**Background**

People who sew now and then keep pins, thread and small tools in a drawer and can't find them. We want a desk sewing set in the shape of a robot: a gift for adults and older children that stays out on the desk. It sells in the middle price range, so cost matters, but it must feel well made. We make plastic stationery and housewares. We have moulding, pressing, turning, plating, printing and assembly, and regular suppliers of springs, wire, castings, rubber, textiles, packaging and fasteners.

**Goals**

- A pincushion for ball-headed pins (30 mm long, heads 3.8 mm) and a 40 mm needle, covered when shut.
- Thread in at least four colours, about 30 m of each, changed without tools.
- A hand-held seam ripper, with its blade covered when stowed.
- Hands that each pick up 5 g of loose pins.
- A child's thimble, 12 mm inside.
- At least three separate stores for hooks and press studs, with the contents visible.
- A place for small scissors (not supplied), up to 60 mm long, with closed blades up to 10 mm wide.
- Head and body turn all round, and the arms rise and fall. Each stays where it is left, also with a loaded hand.

**Constraints**

- 30,000 a year.
- With its lids shut and no scissors in, it stays within a circle of 180 mm and a height of 140 mm in every pose.
- No more than 260 g.
- 10 N on a hand, at either end of the arm's travel, must break nothing.
- With everything open it must not tip over on a surface sloping 15°.
- Moved by hand only, with no electrical supply.
- Used indoors, at room temperature.

## Design

**What the desk and the hands ask for**

The loads are small. The hard one is 10 N on a hand. With 56.6 mm from shoulder axis to hand tip, it puts 10 × 56.6 = 566 N·mm into the shoulder. Holding a pose takes far less: 7 g of forearm and hand plus 5 g of pins, at 44.5 mm, give 0.012 × 9.81 × 44.5 = 5.2 mN·m.

Seven kinds of item need a home, so I make each part of the figure a container:

- Head: cushion under a clear dome.
- Chest: three reels behind a clear lid.
- Ears: one reel each.
- Left forearm: handle of the seam ripper.
- Hands: magnets.
- Toes: four trays under smoked caps.
- Base: thimble. Back: scissors pocket.

**Main choices**

| Question | Chosen | Alternative | Why it loses |
|---|---|---|---|
| Stance | Cross with four toes | Two legs with shoes 60 mm long | The open dome's rim lies 103 mm behind the axis. On shoes, 2.3 N × 30 / 73 = 0.9 N there tips the robot. Two shoes also give only two stores |
| Holding a pose | Squeezed felt | Detents, or a tight plastic fit | Detents hold only at their steps. Wear of 0.1 mm takes a sixth of the felt's 0.6 mm squeeze, but most of a tight fit's |
| Ripper | Handle is the forearm | Upright slot in the torso | The tool is about 67 mm long, the torso 54 mm high |
| Spring of the dome catch | Finger in the coloured shell | Clear tongue on the dome | A tongue 1.6 mm thick and 4.1 mm long, bent 0.85 mm, strains 3 × 1.6 × 0.85 / (2 × 4.1²) = 12%. Polystyrene cracks |

**Joints that stay where they are put**

Waist and neck share one top-hat plug, 14 mm across. The shoulders use a 10 mm peg. Each is keyed and screwed to the base, head or arm that it joins to the torso, with a felt washer under its flange. The screw squeezes the felt from 2 to 1.4 mm.

A shoulder needs 5.2 mN·m. At the felt's mean radius of 6.6 mm and a friction of 0.3, that takes 2.6 N of squeeze, or 0.02 MPa over 141 mm². I expect 15 to 40 mN·m at the shoulders and 25 to 70 at waist and neck, to be tested.

From about 35° up, a hand would stand in the way of a passing ear. So a nose on the shoulder flange meets a block in each torso half, at 25° down and 30° up, which leaves 3 mm between hand and ear. The 566 N·mm acts there at about 10 mm, so 57 N. The nose is 4.1 mm wide at its root and 1.8 mm thick, and bends at about 17 MPa. The peg's key, 6.8 × 7.6 mm and 1.6 mm deep, sees about 12 MPa on average and twice that at its corners. A 7 mm peg with smaller flats to match and the same key depth would double both, past what ABS stands.

**An arm that is also a tool**

The forearm ends in a 6 mm plug that snaps into a slit sheath in the shoulder pod. The sheath's jaws also hold the wrist's turn. With 10 N at the hand tip, the plug bends at 10 × 43.4 / 21 = 21 MPa. The blade shows 18 mm when drawn, and its tip stops 0.5 mm inside the sheath's far end when stowed. A ferrite disc, 12 × 4 mm, sits behind 1 mm of palm.

**Two clear lids**

Both hang on a knurled pin, 2 × 13 mm, that bites in the coloured knuckle and runs in the clear lugs. The dome opens 170° and rests on a shelf. It leaves 11 mm over the cushion's centre. A 30 mm pin stands upright within about 18 mm of the centre. The needle goes in slanting.

The chest lid opens until it lies level, stopped by two heels 7 mm long. A 10 N finger on its edge, 35 mm out, puts 50 N on them together. A leaf above the lid catches its tooth.

**Reels and trays without tools**

A reel has 1,840 mm³ for thread, or 0.06 mm² of section for each of 30 m, about twice what 0.2 mm thread fills. Three reels sit on a spindle that snaps into forks and stands half out of its tray, so fingers can grip it. The ear caps pull off, or ride up two cams when twisted. Toe caps and trays slide out over sprung latches.

**Materials and processes**

At 30,000 a year, moulds pay for themselves, and moulding gives keys, bosses and snaps in one step. Shell walls are 1.8 mm. Another 0.5 mm over some 500 cm² of shell would add 26 g and use up at least half of the mass margin.

| Pieces | Material | Process | What it asks of the shape |
|---|---|---|---|
| Base, sole, torso, head, backpack, pods, hands | ABS | Injection moulding | Draft, cored bosses, lips at the seams |
| Pivots, toe bands, face, eyes, cup, catch, chest spindle, ear parts, thimble | ABS | Injection moulding | Snaps that the mould halves can reach; the ear cap's shallow groove strips off its core |
| Sheath, forearm | ABS | Injection moulding, side cores | A bore from each end |
| Toe tins | ABS | Injection moulding, chrome plating | Open tray, no deep corners; plain chrome, as a blue tint would need a lacquer step that we don't have |
| Dome, chest lid, toe caps, reels | Polystyrene | Injection moulding | Stiff; the springs are in ABS |
| Cushion | Polyurethane foam | Foamed in a shut mould | Fits its cup |
| Washers | Felt | Die-cutting | Snug bore |
| Ripper blade | Stainless 420, 0.6 mm | Stamped, hardened, ground | Barbed tang |

Bought: 17 screws 2.3 × 8, two hinge pins, two magnets, four rubber feet, three marking pins, a needle, a guard bead and thread. There are no cables or hoses.

**Assembly and service**

1. Make up the reels, forearms, pivots, face and head, and push the thimble on to the base shell.
2. Lay the torso back open side up, drop the four pivots into its notched ribs, close with the front and screw on the backpack.
3. Screw on the base, slide in the toe bands, trap them with the sole and add the feet.
4. Screw on the inner pod halves, lay in the sheaths and cement on the outer halves.
5. Screw on the head through the hole in the cushion cup, then add cushion, pins, needle and dome.
6. Fit chest reels, lid and catch, then forearms, ears and toes.

Four screws under the sole open the base. The pods are cemented and the cushion hides the neck screw, so a worn sheath or neck felt isn't meant to be replaced.

**Check against the brief**

| Target | Verdict |
|---|---|
| Pins and needle covered | Met; pins near the rim must slant |
| Four colours, 30 m, no tools | Met: five reels, four colours |
| Ripper blade covered | Met |
| 5 g of pins per hand | To be tested |
| Thimble 12 mm inside | Met at its mouth |
| Three visible stores | Met: four |
| Scissors | Met: about 11.9 mm between the pocket's screw towers |
| Turns all round, holds its pose | Turning met with no scissors in, at any height of the arms; open with pins sticking out of a raised hand; missed with scissors longer than about 45 mm in; holding to be tested |
| 180 mm circle, 140 mm high | Met: 159 mm with arms level, 123 mm high |
| 260 g | Estimated at 210 to 230 g; to be weighed |
| 10 N on a hand | Peg and plug see up to about 24 and 21 MPa, against about 40 for ABS, but without the notch effect of sharp corners. The roots of plug and nose need radii, which the model lacks; whole arm to be tested |
| 15° slope, all open | Centre of mass about 50 mm up moves 13 mm, and the open dome, about 7 g swung back 73 mm, adds 2 mm; the feet stand 34 mm out. To be tested |
| 30,000 a year | Suits moulding, pressing and plating; foaming, hardening and grinding need suppliers, still to be found |
| By hand, no supply | Met |
| Indoors, room temperature | Met: ABS and polystyrene soften only above about 80 °C |
| Older children | Not shown; the safety rules for blade, needle and magnets have to be settled |
| Middle price | Not costed; moulds, pieces and assembly have to be priced before release |

Still open, but for the last:

- About 1.2 N down on the open dome's rim rocks the robot on to its toes, and about 2 N tips it over. Feet further out, or a dome that opens less, must be worked out.
- Pins that stick out of a raised hand may brush a passing ear. The upper arm stop has to come down, unless the buyer accepts this.
- Scissors longer than about 45 mm stop an ear from passing behind, so the head doesn't turn all round with 60 mm scissors in. Unless the buyer accepts that, the pocket has to move out behind the ears, at some cost in mass. How far out, and what it does to the mass and to the balance on a slope, has to be worked out. The model doesn't have the moved pocket.
- The thimble lifts out only with the chest turned aside, which I accept.

design.py (build123d, millimetres) builds the pieces and their assembly, and ends with product, the parts list, where each made piece names the folder of its shop programs. Its other words: bodies: what moves as one, the first standing still; joins: how the copies of a body hold; joints: a tree, each at 0 in the pose drawn; after: joints that move first; holds_by: the pair that keeps a setting, or hand, or load; stops: copies that meet at the end of a range; followers: pushed along until they touch; order: each copy with the way it comes from, and how far; show: about six seconds of the product at work; comes_out: pulls right out; limbs: a latch, tab or flap that bends as part of its piece; yearly: how many are made in a year; spec: the ratings, loads, sizes and flows of such a product; turn: leaves its place by turning; aside: pushed off its place meanwhile; drives: what moves each axis; tools: tool points with their payload. Part 1 of 2:

FILE: design.py
"""Desk sewing set in the shape of a robot: moulded shells, every axis moved by hand."""
from functools import cache
from math import acos, atan2, cos, hypot, radians, sin, sqrt, tan

from build123d import *


# Mouldings in general
WALL = 1.8
ARM_WALL = 2  # the cemented halves of pods and hands
THIN = 1.5  # chest lid, toe caps and the like
RIB = 1.1
DRAFT, ROOT_R = 1, 0.5
PLAY = 0.2  # on the diameter of a moulded bearing
LIP_HIGH, LIP_PLAY = 1.2, 0.1  # step joint between two shells
LEAD = 0.4  # lead-in chamfers

# Thread-forming screws 2.3 x 8 and their bosses
SCREW_D, SCREW_LONG, SCREW_HEAD_D, SCREW_HEAD_HIGH = 2.3, 8, 4.4, 1.9
PILOT_D, CLEAR_D, BOSS_D, WELL_D, TOWER_D = 1.8, 2.6, 5, 5, 7.8

WAIST_TURN, HEAD_TURN = -20, -11
LEFT_DROOP, RIGHT_DROOP, PALM_ROLL = 22, 20, 22

# Base: height, and radius at the middle of a side, half way round, and on a diagonal
BASE_ROWS = [(2, 54.3, 60.6, 73), (7, 53.6, 59.7, 71.5), (12, 51.8, 57.5, 68), (16.5, 48.5, 53.4, 62),
             (20, 44, 47.8, 54), (23, 37.5, 39.6, 43), (25, 30, 30.7, 31.8), (26, 22, 22, 22)]
SOLE_Z, WAIST_Z = BASE_ROWS[0][0], BASE_ROWS[-1][0]
FOOT_ANGLES = (-45, 45, 135, 225)
FOOT_END = 55.5  # from the waist axis to the toe band
SOLE_SCREW_R, SOLE_JOINT_Z, PAD_R, PAD_D = 37, 15, 47.5, 8
SOLE_SIDE_GAP, SOLE_END_GAP = 0.5, 0.25  # round the sole; the shell's sides lean in over it
NOTCH_WIDE, NOTCH_HIGH = 14, 10  # takes the toe band's hooks
THRUST_R, RELIEF = 11.5, 0.25  # the torso turns on this land
THIMBLE_Y, THIMBLE_Z, THIMBLE_D, THIMBLE_HIGH, THIMBLE_WALL = -44.5, 12.5, 14, 13, 1  # a child's size, 12 inside
THIMBLE_TAPER, POST_HIGH, POST_WIDE, POST_SET = 3.5, 7.5, 5, 0.25  # three fingers spring against its bore

# Toes: distance out, half width, underside, top
BAND_WIDE, BAND_HIGH, BAND_THICK, BAND_FLOOR, BAND_TAPER = 49.2, 19.6, 3.6, 1.4, 0.5
CAP_ROWS = [(0, 23, 1.2, 18), (3, 22.9, 1.24, 17.9), (6.5, 22.4, 1.28, 17.6), (10.3, 21, 1.33, 17), (14, 18.5, 1.45, 15.6),
            (17.3, 14.8, 1.7, 13.3), (19.6, 10.4, 2.1, 10.4), (20.8, 6, 2.6, 7.2)]
TIN_WIDE, TIN_LONG, TIN_CORNER, TIN_Y = 32, 15.4, 9, (3.4, 10)
TIN_WALL, TAB_WIDE, TAB_LONG = 1.3, 10.5, 12.5  # the tin's tab slides into a sleeve behind the band
LEAF_WIDE, LEAF_LONG, LEAF_PIP = 5, 8.5, 0.45  # in the sleeve; it clicks into the tab
PIP_HIGH, PIP_WIDE, PIP_ANGLE, PIP_AT, TOE_PLAY = 0.65, 4, 45, 1.2, 0.08  # a pip under each cap
LEDGE_WIDE, LEDGE_LONG, LEDGE_THICK = 22, 14.5, 2.1  # the band's ledge carries the cap
LATCH_WIDE, LATCH_ROOT, LATCH_SLIT = 5, 11.3, 1.2  # a tongue in the ledge springs up in front of the pip
TOE_SEAT = BAND_FLOOR + 0.1  # the pip is home before the rim bottoms
HOOK_LONG, HOOK_Y = 2.4, (6.8, 9.8)

# Pivots: waist and neck share one size, the shoulders the other
PIVOT_D, PIVOT_FLATS, PEG_D, PEG_FLATS = 14, (11, 12), 10, (6.8, 7.6)
KEY_DEEP, FLANGE_THICK, FLANGE_RIM = 1.6, 1.8, 3.5
FELT_THICK, FELT_SET = 2, 1.4  # free and fitted
PIVOT_CRADLE_DEEP, PEG_CRADLE_DEEP = 11, 9  # of the ribs behind the flanges, which take the screwdriver's thrust
NOSE_R, NOSE_HALF = 11.3, 14  # the shoulder peg's stop: a sector, and half its angle

# Torso, from the waist seat
TORSO_HIGH = 54
# distance from the seam, half width, underside, top, corner radius
FRONT_ROWS = [(0, 39.3, 0, TORSO_HIGH, 21), (9, 38.6, 0.4, 53.75, 20.6), (18, 35.8, 1.6, 52.8, 18.6), (27, 31.2, 4.6, 50, 15), (35.5, 28, 9, 45.6, 12.2), (44, 26.8, 12.6, 43, 11)]
BACK_ROWS = [FRONT_ROWS[0], (9, 38.7, 0.25, 53.75, 20.6), (18, 36.9, 1.2, 52.8, 18), (27, 33.8, 4, 49.6, 13.2), (35, 31, 8, 45, 8)]
SHOULDER_Z, SHOULDER_X, SHOULDER_R = 26.5, 39.8, 13.4
ARM_DOWN, ARM_UP = 25, 30  # from level: the hands pass over the toes, and the ears pass over the hands
TORSO_SCREWS = [(x, z) for x in (-18, 18) for z in (19.5, 36)]
TORSO_JOINT_Y = -12
CHEST_Y, CHEST_Z, CHEST_TILT = -42.5, 14, 18  # lower edge of the lid's rim
COVER_ROWS = [(0, 51, 32, 9), (3, 50.3, 31.4, 8.9), (6, 47.6, 29.6, 8.6), (8.6, 41.5, 26, 8), (10.4, 31, 20, 6.5), (11.4, 16, 10, 3.5)]
COVER_WIDE, COVER_HIGH, COVER_CORNER = COVER_ROWS[0][1:]
CHEST_TOP_Z = CHEST_Z + COVER_HIGH * cos(radians(CHEST_TILT))
COVER_HINGE_V, COVER_HINGE_W, COVER_LUG_R, COVER_OPEN = -3.2, 1.4, 2.6, 90 + CHEST_TILT  # it opens until it lies level
HEEL_LONG, HEEL_BACK = 7, 2  # from the pin to the tips and to the faces of the lid's heels
GRIP_V, GRIP_W, GRIP_OUT = (17, 23), (2, 3.5), 1.7  # a nail tab on each side of the lid
TRAY_Y = -24.5
SPINDLE_Y, SPINDLE_Z, SPINDLE_D, SPINDLE_BORE, SPINDLE_LONG = -36, 31, 4.6, 2.6, 46.6
JOURNAL_D, DISC_D, DISC_THICK = 3.6, 15, 1.3  # the spindle's ends and its finger disc
KEEPER_LONG, KEEPER_WIDE, KEEPER_SLIT, KEEPER_PIP = 12, 2.4, (-0.1, 0.9), 0.75  # the tongue that keeps the reels on the spindle
PRONG_X, PRONG_THICK, PRONG_BARB, BARB_AT = (20, 22.2), 2.5, 0.5, (0.65, 1.35)  # each fork has two springy prongs
REEL_D, REEL_WIDE, REEL_CORE_D, REEL_BORE, REEL_PITCH = 16, 12, 7.6, 5, 12.1
REEL_MOUTH_D, REEL_MOUTH_DEEP = 5.7, 0.8  # a lead-in at each end of the bore rides over the spindle's pip
CATCH_Z, CATCH_THICK, CATCH_WIDE, CATCH_NECK = 47.9, 1.4, 13.4, 11
CATCH_ROOT_Y, CATCH_BACK_Y, CATCH_PLATE_Y, CATCH_BARB_Y, CATCH_TIP_Y = -26, -20.5, -35, -39.4, -42.2
CATCH_LIFT = 3.5  # the angle through which it can bend in its sleeve
PACK_WIDE, PACK_Z, PACK_Y, PACK_ROUND = 60, (9, 41), (BACK_ROWS[-1][0], 51.5), 7
PACK_SCREWS = [(-10, 27), (10, 27)]

# Both lids hang on a pin 2 x 13
HINGE_PIN_D, HINGE_PIN_LONG, KNUCKLE_WIDE, LUG_THICK, LUG_BLEND = 2, 13, 7.2, 2.8, 1.2
HINGE_GRIP, KNURL_HIGH, KNURL_LONG = 0.01, 0.09, 5  # the pin's knurl bites into the knuckle
HINGE_WIDE = KNUCKLE_WIDE + 2 * (PLAY + LUG_THICK)

# Head, from the seam between its shells
HEAD_R, HEAD_HALF, HEAD_ROUND = 40.7, 15, 9.5
HEAD_Z = WAIST_Z + TORSO_HIGH + HEAD_HALF
HEAD_SCREW_R, HEAD_SCREW_ANGLES, HEAD_JOINT_Z, HEAD_LIP = 33.5, (-27, 90, 207), 1, 1
DOME_R, DOME_HIGH, DOME_SEAT_Z = 30.6, 14, 14
DOME_WALL = 2
DOME_HINGE_Y, DOME_HINGE_Z, KNUCKLE_R = 36.8, 2.1, 2.7
DOME_OPEN, SHELF_OUT = 170, 5.3  # open, the lugs lie with their backs on a shelf behind the pin
NAIL_SLOT, NAIL_TAB_WIDE, NAIL_TAB_OUT, NAIL_TAB_Z = 12, 6, 1.7, (2, 3.3)
TONGUE_THICK, BARB, BARB_Z, BARB_ANGLE = 1.6, 0.9, -4.1, 40  # the dome's stiff tongue
FINGER_WIDE, FINGER_THICK, FINGER_ROOT_Z = 8.2, 1.7, -5  # the spring of the dome's catch, in the lower head shell
CUP_R, CUP_Z, CUP_WALL, CUP_RING_R, CUP_HOLE_D = 28.7, (-10.8, DOME_SEAT_Z - WALL), 1.2, 13, 7
CUSHION_EDGE_Z, CUSHION_TOP_Z = 12.5, 15
PINS, PIN_Z = [(-7, 5.6), (10.3, 1.6), (-0.2, -6.7)], 19
PIN_HEAD_D, PIN_D, PIN_LONG = 3.8, 0.6, 30
NEEDLE_D, NEEDLE_LONG, NEEDLE_EYE, NEEDLE_SLANT, NEEDLE_TURN = 0.8, 40, (8, -9, 21), 41, 32  # stuck in the cushion
VISOR_WIDE, VISOR_HIGH, VISOR_ROUND, CHIN_ANGLE, CHIN_R = 59, 11, 8, 44, 1.3
STRIP_WIDE, STRIP_Z, STRIP_END_Y, STRIP_THICK, STRIP_INNER_R = 61, -3, 22, 1.4, 34.8
STRIP_KEY_HIGH = 1.4  # the middle rib rises so far into a notch of the face strip
EYE_X, EYE_Z, EYE_Y, EYE_D, EYE_LONG, EYE_PEG_D = 10.7, 6, -34.4, 9.2, 7.6, 2.4
STAKE_D, STAKE_HIGH = 3.6, 0.8
EAR_X, EAR_D, EAR_LONG, EAR_BOSS_R, EAR_BLEND = 40.9, 24.4, 15.6, 12.8, 3
EAR_TURNS, MARK_D, HEAD_MARK = (166, 0), 1.3, (38.5, 5.8, 11.5)  # where each cap's mark stands; the mark behind the arrow
SPIGOT_D, SPIGOT_OUT, SPIGOT_IN, EAR_PIP_AT, EAR_RIB_Z = 20.4, 4.6, 6, 3.4, 4
EAR_TONGUE, EAR_GROOVE, EAR_SET = 5, 0.2, 0.2  # the tongues' width, the cap's ring groove, and how far the pips press in it
CAM_R, CAM_HIGH, CAM_ANGLE, CAM_LEAD = (8.75, 9.8), 1.2, 35, 61  # two cams on the spigot meet two ribs in the cap, so far ahead of its mark

# Arms, from the middle of the shoulder pod
POD_X, POD_R, COLLAR_R, SNOUT_Y, SNOUT_R = 50.3, 14.3, 13.2, 15.5, 7.6
WINDOW = [(-10.4, 7, 1.2), (-6.4, 5, 1.2), (-11.4, -4, 0.6)]  # the sheath's key stands in it
GROOVE, GROOVE_DEEP = [(-10.6, 1), (-7.6, 3.4), (-7.6, -4.5, 10), (-5.2, -10, 0.6), (-7.6, -9.8, 0.6), (-10.8, -4, 8)], 0.7
SHEATH_D, SHEATH_Y, SHEATH_MOUTH, SLIT, JAW_SET = 9, (-13.2, 11.3), 3.8, (1.2, 17), 0.15
STEM_D, PLUG_D, PLUG_LONG, CUFF_D, CUFF_Y = 8, 6, 6, 11, 27.5
PLUG_BEAD = 0.15
HAND_Y, HAND_R, PALM_Z, PALM_WALL = 44.5, 12.1, 8.5, 1
WRIST_Y = sqrt(HAND_R ** 2 - (CUFF_D / 2) ** 2)
MAGNET_D, MAGNET_THICK = 12, 4  # ferrite disc 12 x 4
BLADE_THICK, BLADE_LONG, TANG_LONG, TANG_WIDE, TANG_BARB = 0.6, 18, 8, 2, 0.25
FORK_X, EDGE_X, EDGE_Y, EDGE_ANGLE = (-1.2, 1), (-0.5, 0.3), 8, 25
POINT_X, POINT_ANGLE = -2.5, 12
GUARD_D, GUARD_AT = 2.2, (1.4, 12)

CUT, KEEP = Mode.SUBTRACT, Mode.INTERSECT
FRONT = Plane.XZ  # x to the robot's left, y up, z forward
CHEST = Plane((0, CHEST_Y, CHEST_Z), (1, 0, 0), (0, -cos(radians(CHEST_TILT)), sin(radians(CHEST_TILT))))
UPRIGHT = Plane.ZX  # in a toe: out along the foot, across, up
ALONG_ARM = Rot(90, 0, 0)  # z towards the hand


# ---------------------------------------------------------------- shapes that many pieces use

def lean(depth, angle=DRAFT):
    return abs(depth) * tan(radians(angle))


def outline(points):
    """A closed outline through (u, v) or (u, v, corner radius)."""
    with BuildSketch() as sketch:
        Polygon(*[p[:2] for p in points], align=None)
        for u, v, radius in (p for p in points if len(p) == 3):
            fillet(sketch.vertices().sort_by_distance((u, v, 0))[0], radius)
    return sketch.sketch


def sector(r, start, end):
    """From +y towards +x, in degrees."""
    points = [(r * sin(radians(angle)), r * cos(radians(angle))) for angle in (start, (start + end) / 2, end)]
    with BuildSketch() as sketch:
        with BuildLine():
            Polyline(points[0], (0, 0), points[2])
            ThreePointArc(*points[::-1])
        make_face()
    return sketch.sketch


def spun(profile):
    """A sketch of (radius, z), revolved about z."""
    with BuildPart() as part:
        with BuildSketch(Plane.XZ):
            add(profile)
        revolve(axis=Axis.Z)
    return part.part


def turned(points):
    return spun(outline(points))


def pin(d, root, tip, draft=0.6):
    """A drafted boss or cored hole along z, d across at its tip."""
    return turned([(0, root), (d / 2 + lean(tip - root, draft), root), (d / 2, tip), (0, tip)])


def boss(d, root, tip):
    """A boss on a flat floor, with a radius at its root."""
    r, under = d / 2 + lean(tip - root, 0.6), root - 0.2 * (1 if tip > root else -1)
    return turned([(0, under), (r + 0.7, under), (r + 0.7, root), (r, root, ROOT_R), (d / 2, tip), (0, tip)])


def pilot(mouth, floor):
    """The hole for a thread-forming screw, with its lead-in."""
    step = LEAD if floor > mouth else -LEAD
    return turned([(0, mouth), (SCREW_D / 2 + 0.1, mouth), (PILOT_D / 2, mouth + step), (PILOT_D / 2 - lean(floor - mouth, 0.55), floor), (0, floor)])


def prism(profile, root, tip, plane=Plane.XY, draft=0.0):
    with BuildPart() as part:
        with BuildSketch(plane.offset(root)):
            add(profile)
        extrude(amount=tip - root, taper=draft)
    return part.part


def block(u, v, w, plane=Plane.XY, draft=0.0):
    """u and v: from and to across; w: root and tip."""
    return prism(outline([(u[0], v[0]), (u[1], v[0]), (u[1], v[1]), (u[0], v[1])]), *w, plane, draft)


def about(middle, size):
    return middle - size / 2, middle + size / 2


def side_of(plane, way=1):
    return block(about(0, 300), about(0, 300), (0, way * 150), plane)


def key_shape(d, flats, play=0.0):
    with BuildSketch() as sketch:
        Circle(d / 2)
        Rectangle(*(size + play for size in flats), mode=KEEP)
    return sketch.sketch


def key_pocket(d, flats):
    """Takes a pivot's key and its screw; z runs into the shell."""
    with BuildPart() as part:
        add(prism(key_shape(d + 0.1, flats, 0.15), 0, KEY_DEEP))
        add(pin(CLEAR_D, KEY_DEEP, KEY_DEEP + WALL + 1))
    return part.part


def key_boss(d):
    return pin(d + 2 * THIN, WALL / 2, KEY_DEEP + WALL, 2)


def screw_well(mouth, joint):
    """Counterbore and clearance hole of a screw tower that ends at the joint face."""
    way = 1 if joint > mouth else -1
    with BuildPart() as part:
        add(pin(WELL_D, mouth, joint - way * WALL))
        add(pin(CLEAR_D, joint - way * WALL, joint))
    return part.part


def step_joint(seam, plane, male, wall=WALL, high=LIP_HIGH):
    """The lip (male) or its rebate along a seam; both stand on the plane's upper side."""
    with BuildPart() as part:
        if male:
            extrude(seam(wall / 2 + LIP_PLAY / 2), high, dir=plane.z_dir)
            extrude(seam(wall), high, dir=plane.z_dir, mode=CUT)
        else:
            extrude(seam(wall / 2 - LIP_PLAY / 2), high + 0.1, dir=plane.z_dir)
    return part.part


def equator(skin):
    """The seam of a body that is split at z = 0, as a function of the inset."""
    return lambda inset: section(skin(inset), Plane.XY, mode=Mode.PRIVATE)


def inward(rows, inset, size):
    """For each row of a loft that closes towards its last row: how far an inner skin lies back and in."""
    shifts = [(1 if inset else 0, inset)]
    for before, after in zip(rows, rows[2:]):
        slope = atan2(size(before) - size(after), after[0] - before[0])
        shifts.append((inset * sin(slope), inset * cos(slope)))
    return shifts + [(inset, inset * 0.3)]


def hinge_hole(d, y, z):
    return Solid.make_cylinder(d / 2, HINGE_WIDE + 2, Plane((-HINGE_WIDE / 2 - 1, y, z), z_dir=(1, 0, 0)))


def lug_pair(profile):
    """The two lugs of a lid, from their outline in y and z."""
    with BuildPart() as part:
        for side in (-1, 1):
            add(block(about(side * (HINGE_WIDE - LUG_THICK) / 2, LUG_THICK + 0.1), about(0, 100), (-2, 8), draft=0.6))
        add(prism(profile, -HINGE_WIDE, HINGE_WIDE, Plane.YZ), mode=KEEP)
    return part.part


# ---------------------------------------------------------------- base

def base_plan(side, between, corner):
    """A square with slightly hollow sides and round corners."""
    mean, ripple = (side + corner + 2 * between) / 4, (side + corner - 2 * between) / 4
    turns = [radians(k * 360 / 32) for k in range(32)]
    radii = [mean + (side - corner) / 2 * cos(4 * t) + ripple * cos(8 * t) for t in turns]
    points = [Vector(r * sin(t), r * cos(t)) for r, t in zip(radii, turns)]
    return Face(Wire([Edge.make_spline(points[::-1], periodic=True, parameters=list(range(33)))]))


def foot_ends(inset):
    return Rot(0, 0, 45) * block(about(0, 2 * (FOOT_END - inset)), about(0, 2 * (FOOT_END - inset)), (0, WAIST_Z + 2), draft=0.6)


@cache
def base_skin(inset=0.0):
    shifts = inward(BASE_ROWS, inset, lambda row: row[2])
    with BuildPart() as part:
        loft([Pos(0, 0, z - back) * base_plan(*(r - less for r in radii)) for (z, *radii), (back, less) in zip(BASE_ROWS, shifts)])
        add(foot_ends(inset), mode=KEEP)
    return part.part


POST_R = THIMBLE_D / 2 - THIMBLE_WALL - lean(POST_HIGH, THIMBLE_TAPER) + POST_SET


def thimble_post():
    """Three fingers: their roots clear the thimble's mouth, and their tips press in its tapered bore."""
    top, flare = THIMBLE_Z + POST_HIGH, lean(POST_HIGH, 0.55)
    with BuildPart() as part:
        with PolarLocations(POST_R, 3, 90):
            add(block(about(0, 6), about(0, POST_WIDE), (THIMBLE_Z, top), draft=0.6))
        add(turned([(POST_R - 1 - flare, THIMBLE_Z), (POST_R + flare, THIMBLE_Z), (POST_R, top - 0.3), (POST_R - 0.2, top), (POST_R - 1, top)]), mode=KEEP)
    return part.part


def thimble_well():
    return pin(THIMBLE_D + 0.6, WAIST_Z + 1, THIMBLE_Z, 1.5)


def base_notch():
    return block(about(0, NOTCH_WIDE + 0.4), about(FOOT_END, 8), (SOLE_Z - 1, SOLE_Z + NOTCH_HIGH), draft=DRAFT)


def make_base_shell():
    waist = Pos(0, 0, WAIST_Z) * Rot(180, 0, 0)
    with BuildPart() as room:
        add(base_skin(WALL))
        with Locations((0, THIMBLE_Y)):
            add(pin(THIMBLE_D + 0.6 + 2 * THIN, WAIST_Z, THIMBLE_Z - THIN, 1.5), mode=CUT)
        with PolarLocations(SOLE_SCREW_R, 4, 45):
            add(pin(BOSS_D, WAIST_Z, SOLE_JOINT_Z), mode=CUT)
        add(waist * key_boss(PIVOT_D), mode=CUT)
    with BuildPart() as part:
        add(base_skin())
        add(room.part, mode=CUT)
        with Locations((0, THIMBLE_Y)):
            add(thimble_well(), mode=CUT)
            add(thimble_post())
        with PolarLocations(SOLE_SCREW_R, 4, 45):
            add(pilot(SOLE_JOINT_Z, WAIST_Z - 3.6), mode=CUT)
        with PolarLocations(0, 4, 45):
            add(base_notch(), mode=CUT)
        add(waist * key_pocket(PIVOT_D, PIVOT_FLATS), mode=CUT)
        add(turned([(THRUST_R, WAIST_Z), (THRUST_R + RELIEF, WAIST_Z - RELIEF), (30, WAIST_Z - RELIEF), (30, WAIST_Z + 1), (THRUST_R, WAIST_Z + 1)]), mode=CUT)
    return part.part


def make_sole():
    top = SOLE_Z + THIN
    with BuildPart() as part:
        extrude(Pos(0, 0, SOLE_Z) * base_plan(*(r - WALL - SOLE_SIDE_GAP for r in BASE_ROWS[0][1:])), THIN, dir=(0, 0, 1))
        add(foot_ends(WALL + SOLE_END_GAP), mode=KEEP)
        with PolarLocations(0, 4, 45):
            add(block((0, SOLE_SCREW_R), about(0, RIB), (top, top + 2.5), draft=DRAFT))
        with PolarLocations(SOLE_SCREW_R, 4, 45):
            add(boss(TOWER_D, top, SOLE_JOINT_Z))
            add(screw_well(SOLE_Z, SOLE_JOINT_Z), mode=CUT)
    return part.part


def arch(half, bottom, top, inset=0.0):
    """The section of a toe: flat below, full and round above."""
    half, bottom, top, full = half - inset, bottom + inset, top - inset, 0.6
    with BuildSketch() as sketch:
        with BuildLine():
            for x in (half, -half):
                Bezier((x, bottom), (x, bottom + full * (top - bottom) - 0.6 * inset), (full * x, top), (0, top))
            Line((-half, bottom), (half, bottom))
        make_face()
    return sketch.sketch.face()


def toe_skin(rows, inset=0.0):
    shifts = inward(rows, inset, lambda row: (row[1] + row[3]) / 2)
    with BuildPart() as part:
        loft([Pos(0, 0, out - back) * arch(half, bottom + inset - less, top, less) for (out, half, bottom, top), (back, less) in zip(rows, shifts)])
    return part.part


def toe_socket():
    """Takes the mouth of the cap."""
    with BuildPart() as part:
        loft([Pos(0, 0, z) * arch(*CAP_ROWS[0][1:], -play) for z, play in ((BAND_FLOOR, TOE_PLAY), (BAND_THICK, TOE_PLAY + 0.03))])
    return part.part


def hook_windows():
    with BuildPart() as part:
        for side in (-1, 1):
            add(block(about(side * (NOTCH_WIDE / 2 + HOOK_LONG / 2), HOOK_LONG + 0.3), (HOOK_Y[0] - 0.1, HOOK_Y[1] + 0.1), (BAND_FLOOR, -WALL - 0.3), draft=DRAFT))
    return part.part


def tab_slot():
    return block(about(0, TAB_WIDE + 0.4), about(TIN_Y[0] + TIN_WALL / 2, TIN_WALL + 0.4), (BAND_FLOOR, -LEAF_LONG), draft=0.55)


def tab_sleeve():
    """A roof that the tin's tab bears on, two cheeks, and a leaf below."""
    under, over = TIN_Y[0] - 0.2, TIN_Y[0] + TIN_WALL + 0.2
    crest = TIN_Y[0] + LEAF_PIP
    with BuildPart() as part:
        add(block(about(0, NOTCH_WIDE - 0.5), (under, over + 1.2), (0, -LEAF_LONG), draft=0.55))
        add(block(about(0, TAB_WIDE + 0.5), (under - 1, under + 0.3), (-LEAF_LONG, 0), draft=0.55), mode=CUT)
        add(block(about(0, LEAF_WIDE), (under - 1.1, under + 0.2), (0, -LEAF_LONG - 0.8), draft=0.55))
        add(tab_slot(), mode=CUT)
        add(prism(outline([(under - 0.3, 1.9 - LEAF_LONG), (crest, 0.2 - LEAF_LONG), (crest, -LEAF_LONG), (under, -LEAF_LONG - 0.75), (under - 0.3, -LEAF_LONG - 0.75)]), *about(0, LEAF_WIDE - 1), Plane.YZ))
    return part.part


LEDGE_TOP = CAP_ROWS[0][2] - 0.04
LATCH_TIP, LATCH_TOP = TOE_SEAT + PIP_AT + 0.3, LEDGE_TOP - PIP_HIGH - 0.05


def latch_slits():
    """Open to the back, on both sides of the latch and across its sloping end."""
    half, low, high = LATCH_WIDE / 2, LEDGE_TOP - LEDGE_THICK - 0.5, LEDGE_TOP + 0.1
    slope = [(low, 0), (high + 0.05, 0), (high, LATCH_TIP + (PIP_HIGH + 0.08) / tan(radians(PIP_ANGLE))), (CAP_ROWS[0][2] - PIP_HIGH, LATCH_TIP), (low, LATCH_TIP)]
    with BuildPart() as part:
        add(prism(outline(slope), -half - 0.5, half + 0.5, Plane.YZ))
        with GridLocations(LATCH_WIDE + LATCH_SLIT, 0, 2, 1):
            add(block(about(0, LATCH_SLIT + 0.15), (low, high + 0.05), (0, LATCH_ROOT), draft=0.55))
    return part.part


def toe_ledge():
    """The cap's pip runs in along a channel, and over the barb at the latch's end."""
    crest = LATCH_TIP + PIP_HIGH / tan(radians(PIP_ANGLE)) + 0.4
    with BuildPart() as part:
        add(block(about(0, LEDGE_WIDE), (LEDGE_TOP - LEDGE_THICK, LEDGE_TOP), (0, LEDGE_LONG), draft=0.55))
        chamfer(part.faces().sort_by(Axis.Z)[-1].edges(), LEAD)
        add(prism(outline([(LEDGE_TOP, crest), (LATCH_TOP, crest + 1.6), (LATCH_TOP - lean(LEDGE_LONG - crest, 0.55), LEDGE_LONG), (LEDGE_TOP, LEDGE_LONG)]), *about(0, LATCH_WIDE + LATCH_SLIT), Plane.YZ), mode=CUT)
    return part.part


def make_toe_band():
    """z runs out along the foot. Two hooks slide up behind the foot's end wall, and the sole traps them."""
    with BuildPart() as part:
        loft([arch(BAND_WIDE / 2, 0, BAND_HIGH), Pos(0, 0, BAND_THICK) * arch(BAND_WIDE / 2 - BAND_TAPER, 0.05, BAND_HIGH - BAND_TAPER)])
        add(toe_socket(), mode=CUT)
        add(toe_ledge())
        add(latch_slits(), mode=CUT)
        for side in (-1, 1):
            inner, hook_back = side * (NOTCH_WIDE / 2 - THIN), -WALL - 0.3 - THIN
            add(block(sorted((inner, side * (NOTCH_WIDE / 2 - 0.1))), (THIN + 0.05, NOTCH_HIGH - 0.05), (0, hook_back), draft=0.6))
            add(block(sorted((inner + side * 0.5, side * (NOTCH_WIDE / 2 + HOOK_LONG))), HOOK_Y, (-WALL - 0.3, hook_back)))
        add(hook_windows(), mode=CUT)
        add(tab_slot(), mode=CUT)
        add(tab_sleeve())
    return part.part


def make_toe_cap():
    """Its flat floor lies on the band's ledge."""
    floor = CAP_ROWS[0][2]
    pip = outline([(floor + 0.3, 0), (floor + 0.05, 0), (floor - PIP_HIGH, PIP_AT), (floor - PIP_HIGH, PIP_AT + 0.2), (floor + 0.3, PIP_AT + 0.2 + (PIP_HIGH + 0.3) / tan(radians(PIP_ANGLE)))])
    with BuildPart() as part:
        add(toe_skin(CAP_ROWS))
        add(toe_skin(CAP_ROWS, THIN), mode=CUT)
        add(prism(pip, *about(0, PIP_WIDE), Plane.YZ))
    return part.part


def tin_plan(inset=0.0):
    half, tip = TIN_WIDE / 2 - inset, TIN_LONG - inset
    return outline([(inset, -half, 1.8 - inset), (tip, -half, TIN_CORNER - inset), (tip, half, TIN_CORNER - inset), (inset, half, 1.8 - inset)])


def make_toe_tin():
    """A plated drawer for hooks and press studs, open above and walled all round."""
    (low, rim), half = TIN_Y, TAB_WIDE / 2
    floor, pip = low + TIN_WALL, -TOE_SEAT - LEAF_LONG
    tab = outline([(1, -half), (1, half), (1 - TAB_LONG, half), (-TAB_LONG, half - 1), (-TAB_LONG, 1 - half), (1 - TAB_LONG, -half)])
    with BuildPart() as part:
        add(prism(tin_plan(), floor, rim, UPRIGHT, DRAFT))
        add(prism(tin_plan(), floor, low, UPRIGHT, 25))
        add(prism(tin_plan(TIN_WALL - 0.1), rim, floor, UPRIGHT, DRAFT), mode=CUT)
        add(prism(tab, floor, low, UPRIGHT, DRAFT))
        add(block((pip - 0.6, pip + 1.6), about(0, LEAF_WIDE - 0.4), (low, floor), UPRIGHT, DRAFT), mode=CUT)
    return part.part


def thimble_skin(inset=0.0):
    return turned([(0, 0), (THIMBLE_D / 2 - inset, 0), (THIMBLE_D / 2 - inset - lean(THIMBLE_HIGH - inset, THIMBLE_TAPER), THIMBLE_HIGH - inset, 4.5 - inset), (0, THIMBLE_HIGH - inset)])


def make_thimble():
    with BuildPart() as part:
        add(thimble_skin())
        add(Pos(0, 0, -0.3) * thimble_skin(THIMBLE_WALL), mode=CUT)
        add(pin(1.6, THIMBLE_HIGH, THIMBLE_HIGH - 0.3, 70), mode=CUT)  # a dish for the needle's eye
    return part.part


# ---------------------------------------------------------------- pivots

FLANGE_Z = WALL + FELT_SET


def pivot(d, flats, wall, floor):
    """A top hat that turns between the torso halves; z runs into the torso from the thrust face."""
    top = FLANGE_Z + FLANGE_THICK
    with BuildPart() as part:
        add(turned([(0, 0.1), (d / 2 - 0.04, 0.1), (d / 2, FLANGE_Z), (d / 2 + FLANGE_RIM, FLANGE_Z), (d / 2 + FLANGE_RIM, top - LEAD), (d / 2 + FLANGE_RIM - LEAD, top), (0, top)]))
        add(prism(key_shape(d - 0.08, flats), 0.1, -KEY_DEEP, draft=DRAFT))
        chamfer(part.faces().sort_by(Axis.Z)[0].edges(), 0.2)
        add(pin(d - 2 * wall - 0.2, top, floor, DRAFT), mode=CUT)
        add(boss(2 * SCREW_D, floor, top + 0.1))
        add(pilot(-KEY_DEEP, top + 0.1), mode=CUT)
    return part.part


def make_pivot_plug():
    return pivot(PIVOT_D, PIVOT_FLATS, WALL, 0.8)


def make_shoulder_peg():
    with BuildPart() as part:
        with BuildSketch(Plane.XY.offset(FLANGE_Z)):
            add(sector(NOSE_R, -NOSE_HALF, NOSE_HALF))
            Circle(PEG_D / 2 + 1, mode=CUT)
        extrude(amount=FLANGE_THICK, dir=(0, 0, 1))
        add(pivot(PEG_D, PEG_FLATS, 1.2, 1.3))
    return part.part


def felt_sizes(d):
    """The bore is snug, so that the washer stays on its pivot."""
    return d - 0.2, d + 2 * FLANGE_RIM - 0.4


def felt_washer(d):
    inner, outer = felt_sizes(d)
    with BuildPart() as part:
        with BuildSketch():
            Circle(outer / 2)
            Circle(inner / 2, mode=CUT)
        extrude(amount=FELT_THICK)
    return part.part


def make_pivot_washer():
    return felt_washer(PIVOT_D)


def make_shoulder_washer():
    return felt_washer(PEG_D)


# ---------------------------------------------------------------- torso

def torso_half(rows, way, inset):
    """Flows from the seam to the chest (way 1) or to the backpack (way -1)."""
    with BuildPart() as part:
        for k, (out, half, low, high, corner) in enumerate(rows):
            before, after = rows[max(k - 1, 0)], rows[min(k + 1, len(rows) - 1)]
            side, under, over = (inset * hypot(1, (after[i] - before[i]) / (after[0] - before[0]) * bool(k)) for i in (1, 2, 3))
            with BuildSketch(FRONT.offset(way * out)):
                add(rounded_frame(2 * (half - side), (low + under, high - over), corner - inset))
        loft()
    return part.part


def shoulder_boss(inset):
    end = SHOULDER_X - inset
    return turned([(0, 31), (SHOULDER_R + 2.6 - inset, 31), (SHOULDER_R - inset, end - 0.3), (PEG_D / 2 - 1, end), (0, end)])


def rounded_frame(wide, z, corner):
    with BuildSketch() as sketch:
        with Locations((0, (z[0] + z[1]) / 2)):
            RectangleRounded(wide, z[1] - z[0], corner)
    return sketch.sketch


def chest_outline(grow):
    """The lid's rim seen from the front."""
    return rounded_frame(COVER_WIDE + 2 * grow, (CHEST_Z - grow, CHEST_TOP_Z + grow), COVER_CORNER + grow)


def tray(inset):
    """The recess behind the chest lid."""
    return prism(chest_outline(inset - THIN + 0.4), 46, -TRAY_Y - inset, FRONT, DRAFT)


@cache
def torso_skin(way, inset=0.0):
    with BuildPart() as part:
        for side in (-1, 1):
            add(Pos(0, 0, SHOULDER_Z) * Rot(0, side * 90, 0) * shoulder_boss(inset))
        add(side_of(FRONT, way), mode=KEEP)
        add(torso_half(FRONT_ROWS if way > 0 else BACK_ROWS, way, inset))
        add(side_of(CHEST.offset(-2 * inset)) if way > 0 else side_of(FRONT.offset(inset - PACK_Y[0]), -1), mode=CUT)
    return part.part


def torso_seam(inset):
    return torso_skin(1, inset).faces().filter_by(FRONT).sort_by(Axis.Y)[-1]


def pivot_bores():
    with BuildPart() as part:
        add(pin(PIVOT_D + PLAY, -1, TORSO_HIGH + 1, 0))
        add(Pos(0, 0, SHOULDER_Z) * Rot(0, 90, 0) * pin(PEG_D + PLAY, -SHOULDER_X - 1, SHOULDER_X + 1, 0))
    return part.part


def arm_stops(angle, way):
    """Two blocks with radial faces, which the pegs' noses meet; way is 1 in the front half."""
    top = SHOULDER_Z + NOSE_R * cos(radians(angle + NOSE_HALF)) + 0.3
    with BuildPart() as part:
        for side in (-1, 1):
            add(block(about(side * (SHOULDER_X - 3.3), 4.6), (top - 2.3, top), (way * 22, way * 5), FRONT, DRAFT))
        with BuildSketch(Plane.YZ), Locations((0, SHOULDER_Z)):
            Circle(PEG_D / 2 + FLANGE_RIM + 0.3)
            add(sector(NOSE_R + 3, -ARM_DOWN - NOSE_HALF, ARM_UP + NOSE_HALF))
        extrude(amount=SHOULDER_X, both=True, mode=CUT)
    return part.part


# On the thrust faces, with z into the torso and y backwards
UPRIGHT_SEATS = [Location(), Pos(0, 0, TORSO_HIGH) * Rot(0, 180, 0)]
SHOULDER_SEATS = [Pos(side * SHOULDER_X, 0, SHOULDER_Z) * Rot(0, -side * 90, 0) for side in (1, -1)]


def thrust_lands(way, r, face):
    """Half discs at waist and neck, flat but for the draft, so that torso and head don't rock."""
    reach = -way * (r + 1)
    with BuildPart() as land:
        add(pin(2 * r, face, face + 1.4, 0))
        add(prism(outline([(0, face), (reach, face + lean(reach, 0.6)), (reach, face + 2), (0, face + 2)]), -r - 1, r + 1, Plane.YZ), mode=KEEP)
    return [seat * land.part for seat in UPRIGHT_SEATS]


def felt_ramps(way):
    """They lead the washers in as the halves close."""
    low, high = WALL / 2 + 0.05, WALL + 0.3
    front = [(1, low), (-LIP_HIGH - 0.1, low), (-LIP_HIGH - 2.6, high), (1, high)]
    back = [(-2, 0.5), (0, 0.5), (0, low), (2.5, high), (-2, high)]
    return [seat * prism(outline(front if way > 0 else back), *about(0, d + 2 * FLANGE_RIM), Plane.YZ)
            for seats, d in ((UPRIGHT_SEATS, PIVOT_D), (SHOULDER_SEATS, PEG_D)) for seat in seats]


CRADLE_Z = WALL + FELT_THICK + FLANGE_THICK + PLAY


def pivot_cradles():
    """A notched rib behind each flange. It holds the pivot, with its washer still slack, until the screw draws it out."""
    ribs = []
    for seats, d, deep, shifts in ((UPRIGHT_SEATS, PIVOT_D, PIVOT_CRADLE_DEEP, (0, 0)), (SHOULDER_SEATS, PEG_D, PEG_CRADLE_DEEP, (-1.3, 1.3))):
        rim, back = d / 2 + FLANGE_RIM + 0.3, CRADLE_Z + deep
        plan = outline([(-4, CRADLE_Z + LEAD), (-3, CRADLE_Z + 0.1), (rim, CRADLE_Z - 0.05, ROOT_R), (rim, 0), (PACK_Y[0], 0), (PACK_Y[0], back), (-4, back - 1.5)])
        for seat, shift in zip(seats, shifts):
            with BuildPart() as rib:
                add(block(about(shift, RIB + 0.55), (-1, back + 1), (-PACK_Y[0], 4), FRONT, 0.52))
                add(prism(plan, -5, 5, Plane.YZ), mode=KEEP)
            ribs.append(seat * rib.part)
    return ribs


COVER_HINGE = CHEST.from_local_coords((0, COVER_HINGE_V, COVER_HINGE_W))


def chest_knuckle():
    y, z, r = COVER_HINGE.Y, COVER_HINGE.Z, COVER_LUG_R - 0.15
    with BuildPart() as part:
        with BuildSketch(Plane.YZ):
            with Locations((y, z)):
                Circle(r)
            add(outline([(y, z - r), (y + 10, z - r - 0.15), (y + 10, z + r), (CHEST_Y + 1, z + r + 0.05), (y, z + r)]))
        extrude(amount=KNUCKLE_WIDE / 2, both=True)
    return part.part


HEEL_END_Y = COVER_HINGE.Y + HEEL_LONG + 0.5


def heel_slots():
    """The lid's heels swing into them, and come up flat against their roofs."""
    roof = COVER_HINGE.Z + HEEL_BACK + lean(HEEL_LONG, 0.55)
    with BuildPart() as part:
        for side in (-1, 1):
            add(block(sorted((side * KNUCKLE_WIDE / 2, side * (HINGE_WIDE / 2 + 0.3))), (4, roof), (-COVER_HINGE.Y, -HEEL_END_Y), FRONT, 0.55))
    return part.part


FORK_LONG = TRAY_Y - SPINDLE_Y


def fork_windows(past):
    """Through the tray's floor and between the prongs, to so far past the spindle's axis."""
    root = -TRAY_Y - THIN - 0.2
    wide = JOURNAL_D + PLAY + 2 * lean(root + SPINDLE_Y, 0.55)
    with BuildPart() as part:
        for side in (-1, 1):
            add(block(sorted((side * (PRONG_X[0] - 0.2), side * (PRONG_X[1] + 0.2))), about(SPINDLE_Z, wide), (root, past - SPINDLE_Y), FRONT, 0.55))
    return part.part


def spindle_forks():
    """The spindle's journals snap past two barbs, and stop on a rib beside them."""
    r = JOURNAL_D / 2
    throat, back = r - PRONG_BARB, r + PRONG_THICK + lean(FORK_LONG)
    prong = [(FORK_LONG + 0.2, r), (-BARB_AT[0], r), (-BARB_AT[1], throat), (-BARB_AT[1] - 0.2, throat), (-3.2, r + 0.3), (-3.2, r + PRONG_THICK, ROOT_R),
             (FORK_LONG, back, 1), (FORK_LONG, back + 1.2), (FORK_LONG + 0.2, back + 1.2)]
    with BuildPart() as prongs:
        for way in (-1, 1):
            add(prism(outline([(SPINDLE_Y + y, SPINDLE_Z + way * z, *corner) for y, z, *corner in prong]), -SPINDLE_LONG / 2, SPINDLE_LONG / 2, Plane.YZ))
    with BuildPart() as part:
        for side in (-1, 1):
            add(block(sorted(side * x for x in PRONG_X), about(SPINDLE_Z, 13), (-TRAY_Y, 4 - SPINDLE_Y), FRONT, 0.52))
        add(prongs.part, mode=KEEP)
        for side in (-1, 1):
            add(block(sorted((side * (PRONG_X[1] - 0.2), side * (COVER_WIDE / 2 - 0.5))), about(SPINDLE_Z, JOURNAL_D - 0.8), (-TRAY_Y, -SPINDLE_Y - r - 0.05), FRONT, 0.55))
    return part.part


def catch_slot():
    """It grips the catch's root, and flares upwards so that the leaf can lift, but no further than it bears."""
    top, mouth = CATCH_Z + CATCH_THICK, -36
    flare = outline([(CATCH_ROOT_Y, top - 0.5), (CATCH_ROOT_Y, top + 0.05), (mouth, top + 0.05 + lean(mouth - CATCH_ROOT_Y, CATCH_LIFT)), (mouth, top - 0.5)])
    with BuildPart() as part:
        add(block(about(0, CATCH_NECK + 0.5), about(CATCH_Z + CATCH_THICK / 2, CATCH_THICK + 0.36), (-mouth, -CATCH_BACK_Y), FRONT, 0.6))
        add(prism(flare, *about(0, CATCH_NECK + 1), Plane.YZ) & block(about(0, CATCH_NECK + 0.5), about(top, 6), (-mouth, -CATCH_BACK_Y), FRONT, 0.6))
    return part.part


def catch_sleeve():
    return block(about(0, CATCH_NECK + 3.2), (CATCH_Z - 1.9, CATCH_Z + CATCH_THICK + 2.2), (22, -CATCH_PLATE_Y - 0.35), FRONT, DRAFT)


def chest_pockets():
    """They core out the knuckle's root and the catch's bed from inside."""
    with BuildPart() as part:
        add(block(about(0, KNUCKLE_WIDE - 2.6), (COVER_HINGE.Z - 0.9, CHEST_Z - 0.4), (33, -COVER_HINGE.Y - 3.4), FRONT, DRAFT))
        add(block(about(0, CATCH_NECK), (CHEST_TOP_Z, CATCH_Z - 1.3), (-CATCH_BACK_Y - 1, 30.4), FRONT, DRAFT))
    return part.part


def make_torso_front():
    floor = -TRAY_Y - THIN
    with BuildPart() as room:
        add(torso_skin(1, WALL))
        add(tray(THIN), mode=CUT)
        add(arm_stops(ARM_DOWN, 1), mode=CUT)
        add(block(about(0, HINGE_WIDE + 3.4), (8, CHEST_Z + 0.5), (44, -HEEL_END_Y - 1.3), FRONT, DRAFT), mode=CUT)
        add(block(about(0, CATCH_NECK + 3), (CHEST_TOP_Z - 1.3, CATCH_Z + CATCH_THICK + 2), (34, -CATCH_BACK_Y), FRONT, DRAFT), mode=CUT)
    with BuildPart() as part:
        add(torso_skin(1))
        add(thrust_lands(1, THRUST_R, 0))
        add(chest_knuckle())
        add(catch_sleeve())
        add(room.part, mode=CUT)
        add(chest_pockets(), mode=CUT)
        add(step_joint(torso_seam, FRONT, False), mode=CUT)
        add(felt_ramps(1), mode=CUT)
        add(thrust_lands(1, THRUST_R - 0.6, WALL - 0.05), mode=CUT)
        add(tray(0), mode=CUT)
        add(heel_slots(), mode=CUT)
        add(spindle_forks())
        add(fork_windows(BARB_AT[0]), mode=CUT)
        with Locations(FRONT), Locations(*TORSO_SCREWS):
            add(pin(BOSS_D, floor, -TORSO_JOINT_Y))
            add(pilot(-TORSO_JOINT_Y, floor), mode=CUT)
        add(pivot_bores(), mode=CUT)
        add(hinge_hole(HINGE_PIN_D - HINGE_GRIP, COVER_HINGE.Y, COVER_HINGE.Z), mode=CUT)
        add(catch_slot(), mode=CUT)
    return part.part


def make_torso_back():
    back = -PACK_Y[0]
    with BuildPart() as room:
        add(torso_skin(-1, WALL))
        add(arm_stops(ARM_UP, -1), mode=CUT)
        add(pivot_cradles(), mode=CUT)
    with BuildPart() as part:
        add(torso_skin(-1))
        add(thrust_lands(-1, THRUST_R, 0))
        add(room.part, mode=CUT)
        add(step_joint(torso_seam, FRONT, True))
        add(felt_ramps(-1), mode=CUT)
        add(thrust_lands(-1, THRUST_R - 0.6, WALL - 0.05), mode=CUT)
        add(pivot_bores(), mode=CUT)
        add([rib & pivot_bores() for rib in pivot_cradles()])
        with Locations(FRONT), Locations(*TORSO_SCREWS):
            add(boss(TOWER_D, back + WALL, -TORSO_JOINT_Y))
            add(screw_well(back, -TORSO_JOINT_Y), mode=CUT)
        with Locations(FRONT), Locations(*PACK_SCREWS):
            add(boss(BOSS_D, back + WALL, back + SCREW_LONG))
            add(pilot(back, back + SCREW_LONG), mode=CUT)
    return part.part


def pack_skin(inset=0.0):
    """z runs backwards from the torso."""
    deep = PACK_Y[1] - PACK_Y[0]
    with BuildPart() as part:
        with BuildSketch():
            add(rounded_frame(PACK_WIDE - 2 * inset, (PACK_Z[0] + inset, PACK_Z[1] + 20), PACK_ROUND + 0.5 - inset))
        extrude(amount=deep - inset, taper=DRAFT)
        fillet(part.faces().sort_by(Axis.Z)[-1].edges(), PACK_ROUND - 0.5 - inset)
    return part.part


def pack_mouth():
    deep = PACK_Y[1] - PACK_Y[0]
    return prism(outline([(PACK_Z[1], -1), (PACK_Z[1] - lean(deep, 3), deep + 1), (70, deep + 1), (70, -1)]), -PACK_WIDE, PACK_WIDE, Plane.YZ)


def make_backpack():
    """An open pocket for small scissors."""
    deep = PACK_Y[1] - PACK_Y[0]
    with BuildPart() as part:
        add(pack_skin())
        add(pack_skin(THIN), mode=CUT)
        add(pack_mouth(), mode=CUT)
        with Locations(*PACK_SCREWS):
            add(boss(TOWER_D, deep - THIN, 0))
            add(screw_well(deep, 0), mode=CUT)
    return part.part


def cover_skin(inset=0.0):
    shifts = inward(COVER_ROWS, inset, lambda row: (row[1] + row[2]) / 4)
    with BuildPart() as part:
        for (out, wide, high, corner), (back, less) in zip(COVER_ROWS, shifts):
            with BuildSketch(Plane.XY.offset(out - back)), Locations((0, COVER_HIGH / 2)):
                RectangleRounded(wide - 2 * less, high - 2 * less, corner - less)
        loft()
    return part.part


def cover_lug():
    """An eye with a long heel below it; above, it runs out into the lid's wall."""
    v, w, r = COVER_HINGE_V, COVER_HINGE_W, COVER_LUG_R
    tip, back = v - HEEL_LONG, w - HEEL_BACK
    with BuildSketch() as sketch:
        with Locations((v, w)):
            Circle(r)
        add(outline([(v, back), (v + 1.5, back), (v + r - 0.3, 0), (1.2, 0), (2, 6), (2.9, 8), (0, w + r + 1.2, 3), (v, w + r + 0.1, 2), (tip, back + 2, 0.8), (tip, back)]))
    return sketch.sketch


def cover_grips():
    edge = COVER_WIDE / 2 + 0.05
    grip = [(edge - 1, 0), (edge, 0), (edge + 0.05, GRIP_W[0], ROOT_R), (edge + GRIP_OUT, GRIP_W[0]), (edge + GRIP_OUT - 0.05, GRIP_W[1], ROOT_R), (edge - 1, GRIP_W[1])]
    with BuildPart() as part:
        for side in (-1, 1):
            add(prism(outline([(side * x, *rest) for x, *rest in grip]), -GRIP_V[0], -GRIP_V[1], FRONT))
    return part.part


TOOTH_WIDE = 4  # the tooth's back is one long ramp, which lifts the catch as the lid shuts
TOOTH = [(COVER_HIGH - 2.5, 7.6), (COVER_HIGH - 0.5, 7.6), (COVER_HIGH + 0.9, 6.2), (COVER_HIGH + 0.9, 5.6), (COVER_HIGH - 0.3, 0.8), (COVER_HIGH - 1, 0.8)]


def make_chest_cover():
    with BuildPart() as part:
        add(cover_skin())
        add(lug_pair(cover_lug()))
        add(cover_grips())
        add(prism(outline(TOOTH), *about(0, TOOTH_WIDE), Plane.YZ))
        add(cover_skin(THIN), mode=CUT)
        add(hinge_hole(HINGE_PIN_D + PLAY, COVER_HINGE_V, COVER_HINGE_W), mode=CUT)
    return part.part


def make_chest_catch():
    """A leaf whose barb drops in front of the lid's tooth."""
    half, neck = CATCH_WIDE / 2, CATCH_NECK / 2
    right = [(half, CATCH_TIP_Y, 0.4), (half - 0.4, CATCH_PLATE_Y, 0.4), (neck, CATCH_PLATE_Y + 0.4), (neck, CATCH_BACK_Y - LEAD), (neck - LEAD, CATCH_BACK_Y)]
    with BuildPart() as part:
        extrude(outline([(0, CATCH_TIP_Y + 1.6), *right, *((-x, *rest) for x, *rest in right[::-1])]), CATCH_THICK, dir=(0, 0, 1))
        add(prism(outline([(CATCH_BARB_Y + 0.8, 0), (CATCH_BARB_Y + 0.15, -1.05), (CATCH_BARB_Y - 0.15, -1.05), (CATCH_BARB_Y - 1.1, 0)]), -3, 3, Plane.YZ))
    return part.part


REELS_END = 1.5 * REEL_PITCH + 0.1
KEEPER_END = REELS_END + 1.3

def make_reel_spindle():
    """The reels lie between a finger disc at one end and the pip of a springy tongue at the other."""
    r, journal, half = SPINDLE_D / 2, JOURNAL_D / 2, SPINDLE_LONG / 2
    disc = -REELS_END - DISC_THICK
    with BuildPart() as part:
        add(turned([(0, -half), (journal - LEAD, -half), (journal, LEAD - half), (journal, disc - 0.3), (DISC_D / 2, disc), (DISC_D / 2, -REELS_END - 0.2), (r, -REELS_END),
                    (r, KEEPER_END - LEAD), (r - LEAD, KEEPER_END), (journal, KEEPER_END + 0.1), (journal, half - LEAD), (journal - LEAD, half), (0, half)]))
        pip = outline([(r - 0.5, REELS_END - 0.45), (r + KEEPER_PIP, REELS_END + 0.65), (r + KEEPER_PIP, REELS_END + 0.8), (r - 0.1, KEEPER_END), (r - 0.5, KEEPER_END)])
        add(prism(pip, -0.7, 0.7, FRONT))
        (back, under), root = KEEPER_SLIT, KEEPER_END - KEEPER_LONG
        slit = outline([(back, root, LEAD), (under, root, LEAD), (under, KEEPER_END), (r + 1, KEEPER_END), (r + 1, KEEPER_END + 1), (back, KEEPER_END + 1, LEAD)])
        for way in (-1, 1):
            add(prism(slit, 0, way * r, FRONT, -DRAFT), mode=CUT)
            add(block((back + 0.5, r), (root + 0.5, KEEPER_END + 0.5), (way * r, way * KEEPER_WIDE / 2), FRONT), mode=CUT)
            add(block(about(0, 1.8), (1 - REELS_END, root - 2), (way * r, way * 0.7), FRONT, 3), mode=CUT)
    return part.part


def make_reel():
    half, bore, core, mouth = REEL_WIDE / 2, REEL_BORE / 2, REEL_CORE_D / 2, REEL_MOUTH_D / 2
    with BuildPart() as part:
        add(turned([(bore + 0.15, REEL_MOUTH_DEEP - half), (mouth, -half), (core, -half), (core - 0.15, half), (mouth, half), (bore, half - REEL_MOUTH_DEEP)]))
    return part.part


def make_thread():
    half, core = REEL_WIDE / 2 - 0.1, REEL_CORE_D / 2
    with BuildPart() as part:
        add(turned([(core, -half), (REEL_D / 2, -half, 1), (REEL_D / 2, half, 1), (core - 0.15, half)]))
    return part.part


# ---------------------------------------------------------------- head

def head_drum(inset):
    r, half = HEAD_R - inset, HEAD_HALF - inset
    edge = r - lean(half)
    return turned([(0, -half), (edge, -half, HEAD_ROUND - inset), (r, 0), (edge, half, HEAD_ROUND - inset), (0, half)])


@cache
def head_skin(inset=0.0):
    end = EAR_X - inset
    ear_boss = turned([(0, 32), (EAR_BOSS_R + 1.3 - inset, 32), (EAR_BOSS_R + 0.3 * inset - inset, end - 0.4), (SPIGOT_D / 2 - 0.5, end), (0, end)])
    with BuildPart() as part:
        add(head_drum(inset))
        add([Rot(0, side * 90, 0) * ear_boss for side in (-1, 1)])
        if inset <= 0:
            fillet(part.edges(Select.NEW), EAR_BLEND)
    return part.part


def head_room():
    """The inside of both shells, with the ribs behind the ear spindles."""
    back = EAR_X - SPIGOT_IN - 0.1
    with BuildPart() as part:
        add(head_skin(WALL))
        for side in (-1, 1):
            for way in (-1, 1):
                add(block(about(side * (back - 0.7), 1.5), about(0, 8), (way * HEAD_HALF, way * EAR_RIB_Z), draft=0.6), mode=CUT)
    return part.part


def head_lip(male):
    """It stops short of the ear bosses, whose walls are too thin to halve."""
    gap = 2 * (EAR_BOSS_R + 1.2 + (PLAY if male else 0))
    return step_joint(equator(head_skin), Plane.XY, male, high=HEAD_LIP) - block(about(0, 100), about(0, gap), (-1, 3))


def ear_bores():
    with BuildPart() as part:
        for side in (-1, 1):
            add(Rot(0, side * 90, 0) * pin(SPIGOT_D + PLAY, EAR_X - 4, EAR_X + 1, 0))
    return part.part


def head_screws():
    return [Rot(0, 0, angle) * Pos(HEAD_SCREW_R, 0) for angle in HEAD_SCREW_ANGLES]


def chin():
    """The bead under the visor."""
    r = HEAD_R - 0.25
    with BuildSketch(Plane.XZ) as sketch:
        with Locations((r, 0)):
            Circle(CHIN_R)
    with BuildPart() as part:
        revolve(sketch.sketch, Axis.Z, 2 * CHIN_ANGLE)
    return Rot(0, 0, -90 - CHIN_ANGLE) * part.part


BARB_Y = -DOME_R - BARB
HOOK_Z = DOME_SEAT_Z + BARB_Z + (BARB - 0.05) / tan(radians(BARB_ANGLE))  # where the finger's hook is highest over the barb


def dome_finger():
    """It rises from the floor, braced by a rib at its foot, and hooks over the dome's barb."""
    face, knee, top = BARB_Y - 0.1, HOOK_Z - BARB / tan(radians(BARB_ANGLE)), HOOK_Z + 0.9
    floor, slant = 0.6 - HEAD_HALF, lean(knee + HEAD_HALF, 0.55)
    finger = outline([(face - slant, floor), (face, knee), (face + BARB, HOOK_Z), (face + BARB, HOOK_Z + 0.2), (face + 0.3, top), (face - FINGER_THICK, top), (face - FINGER_THICK - slant, floor)])
    with BuildPart() as part:
        add(block(about(0, FINGER_WIDE + 0.4), (face - 3, face + 2), (floor, top), draft=0.55))
        add(prism(finger, -FINGER_WIDE, FINGER_WIDE, Plane.YZ), mode=KEEP)
        add(block(about(0, RIB), (face - 5, face - 1), (WALL - HEAD_HALF, FINGER_ROOT_Z), draft=0.6))
    return part.part


def finger_window(top):
    """Through the floor, under the hook."""
    face = BARB_Y - 0.1 - lean(HOOK_Z + HEAD_HALF, 0.55)
    return block(about(0, FINGER_WIDE + 0.6), (face, face + 3), (-HEAD_HALF - 0.1, top), draft=0.55)


def make_head_lower():
    neck = Pos(0, 0, -HEAD_HALF)
    floor, behind = WALL - HEAD_HALF, HEAD_R - WALL - 0.25 - STRIP_THICK
    with BuildPart() as room:
        add(head_room())
        with Locations(*head_screws()):
            add(pin(TOWER_D, -HEAD_HALF, HEAD_JOINT_Z), mode=CUT)
        for angle, key in ((-125, 0), (-90, STRIP_KEY_HIGH), (-55, 0)):  # the face strip stands in these ribs, and the middle one keys it
            add(Rot(0, 0, angle) * block((behind - 1, HEAD_R), about(0, RIB + 0.2), (-HEAD_HALF, STRIP_Z + key), draft=0.6), mode=CUT)
            add(Rot(0, 0, angle) * block((behind - 1.6, behind + 0.1), about(0, 2.2), (-HEAD_HALF, -0.5), draft=0.6), mode=CUT)
    with BuildPart() as part:
        add(head_skin())
        add(side_of(Plane.XY), mode=CUT)
        add(room.part, mode=CUT)
        add(head_lip(True))
        add(block(about(0, VISOR_WIDE + 1), (-50, 0), (0, 3)), mode=CUT)
        with Locations(*head_screws()):
            add(pin(TOWER_D, -1, HEAD_JOINT_Z))
            add(screw_well(-HEAD_HALF, HEAD_JOINT_Z), mode=CUT)
        add(ear_bores(), mode=CUT)
        add(chin())
        add(finger_window(floor + 0.1), mode=CUT)
        add(dome_finger())
        add(turned([(CUP_RING_R - 1.3, floor), (CUP_RING_R + 0.1, floor), (CUP_RING_R, CUP_Z[0] - PLAY), (CUP_RING_R - 1.2, CUP_Z[0] - PLAY)]))
        add(neck * key_boss(PIVOT_D))
        add(neck * key_pocket(PIVOT_D, PIVOT_FLATS), mode=CUT)
    return part.part


def nail_slot():
    """The dome's tongue goes down through it."""
    return block(about(0, NAIL_SLOT), (BARB_Y - 0.75, -CUP_R + 0.1), (HEAD_HALF + 1, CUP_Z[1]), draft=DRAFT)


def visor_window():
    half = VISOR_WIDE / 2
    return prism(outline([(-half, -1), (half, -1), (half - 2, VISOR_HIGH, VISOR_ROUND), (2 - half, VISOR_HIGH, VISOR_ROUND)]), 20, 50, FRONT)


SHELF_Z = DOME_SEAT_Z + DOME_HINGE_Z - KNUCKLE_R


def knuckle_pocket():
    return block(about(0, HINGE_WIDE - 2.4), (DOME_HINGE_Y - 0.4, HEAD_R - 0.5), (0, SHELF_Z - 1.6), draft=0.6)


def dome_knuckle():
    y, z = DOME_HINGE_Y, DOME_SEAT_Z + DOME_HINGE_Z
    with BuildPart() as part:
        add(block(about(0, HINGE_WIDE + 0.6), (y - KNUCKLE_R, y + SHELF_OUT + lean(SHELF_Z)), (0, SHELF_Z), draft=DRAFT))
        with BuildSketch(Plane.YZ):
            SlotCenterPoint((y, z - 2), (y, z), 2 * KNUCKLE_R)
        extrude(amount=KNUCKLE_WIDE / 2, both=True)
    return part.part


def lug_reliefs():
    """Room for the dome's lugs, their blends and their eyes."""
    with BuildPart() as part:
        add(block(about(0, HINGE_WIDE + 2 * LUG_BLEND + 0.6), (DOME_R - 1.5, DOME_R + LUG_BLEND + 0.2), (DOME_SEAT_Z - 0.1, HEAD_HALF + 1)))
        with Locations(*[(side * (KNUCKLE_WIDE / 2 + 1.7), DOME_HINGE_Y, DOME_SEAT_Z) for side in (-1, 1)]):
            add(block(about(0, 3.4), (DOME_R - DOME_HINGE_Y, 0), (-0.1, 3)))
            with Locations((0, 0, DOME_HINGE_Z)):
                Cylinder(KNUCKLE_R + PLAY, 3.4, rotation=(0, 90, 0))
    return part.part
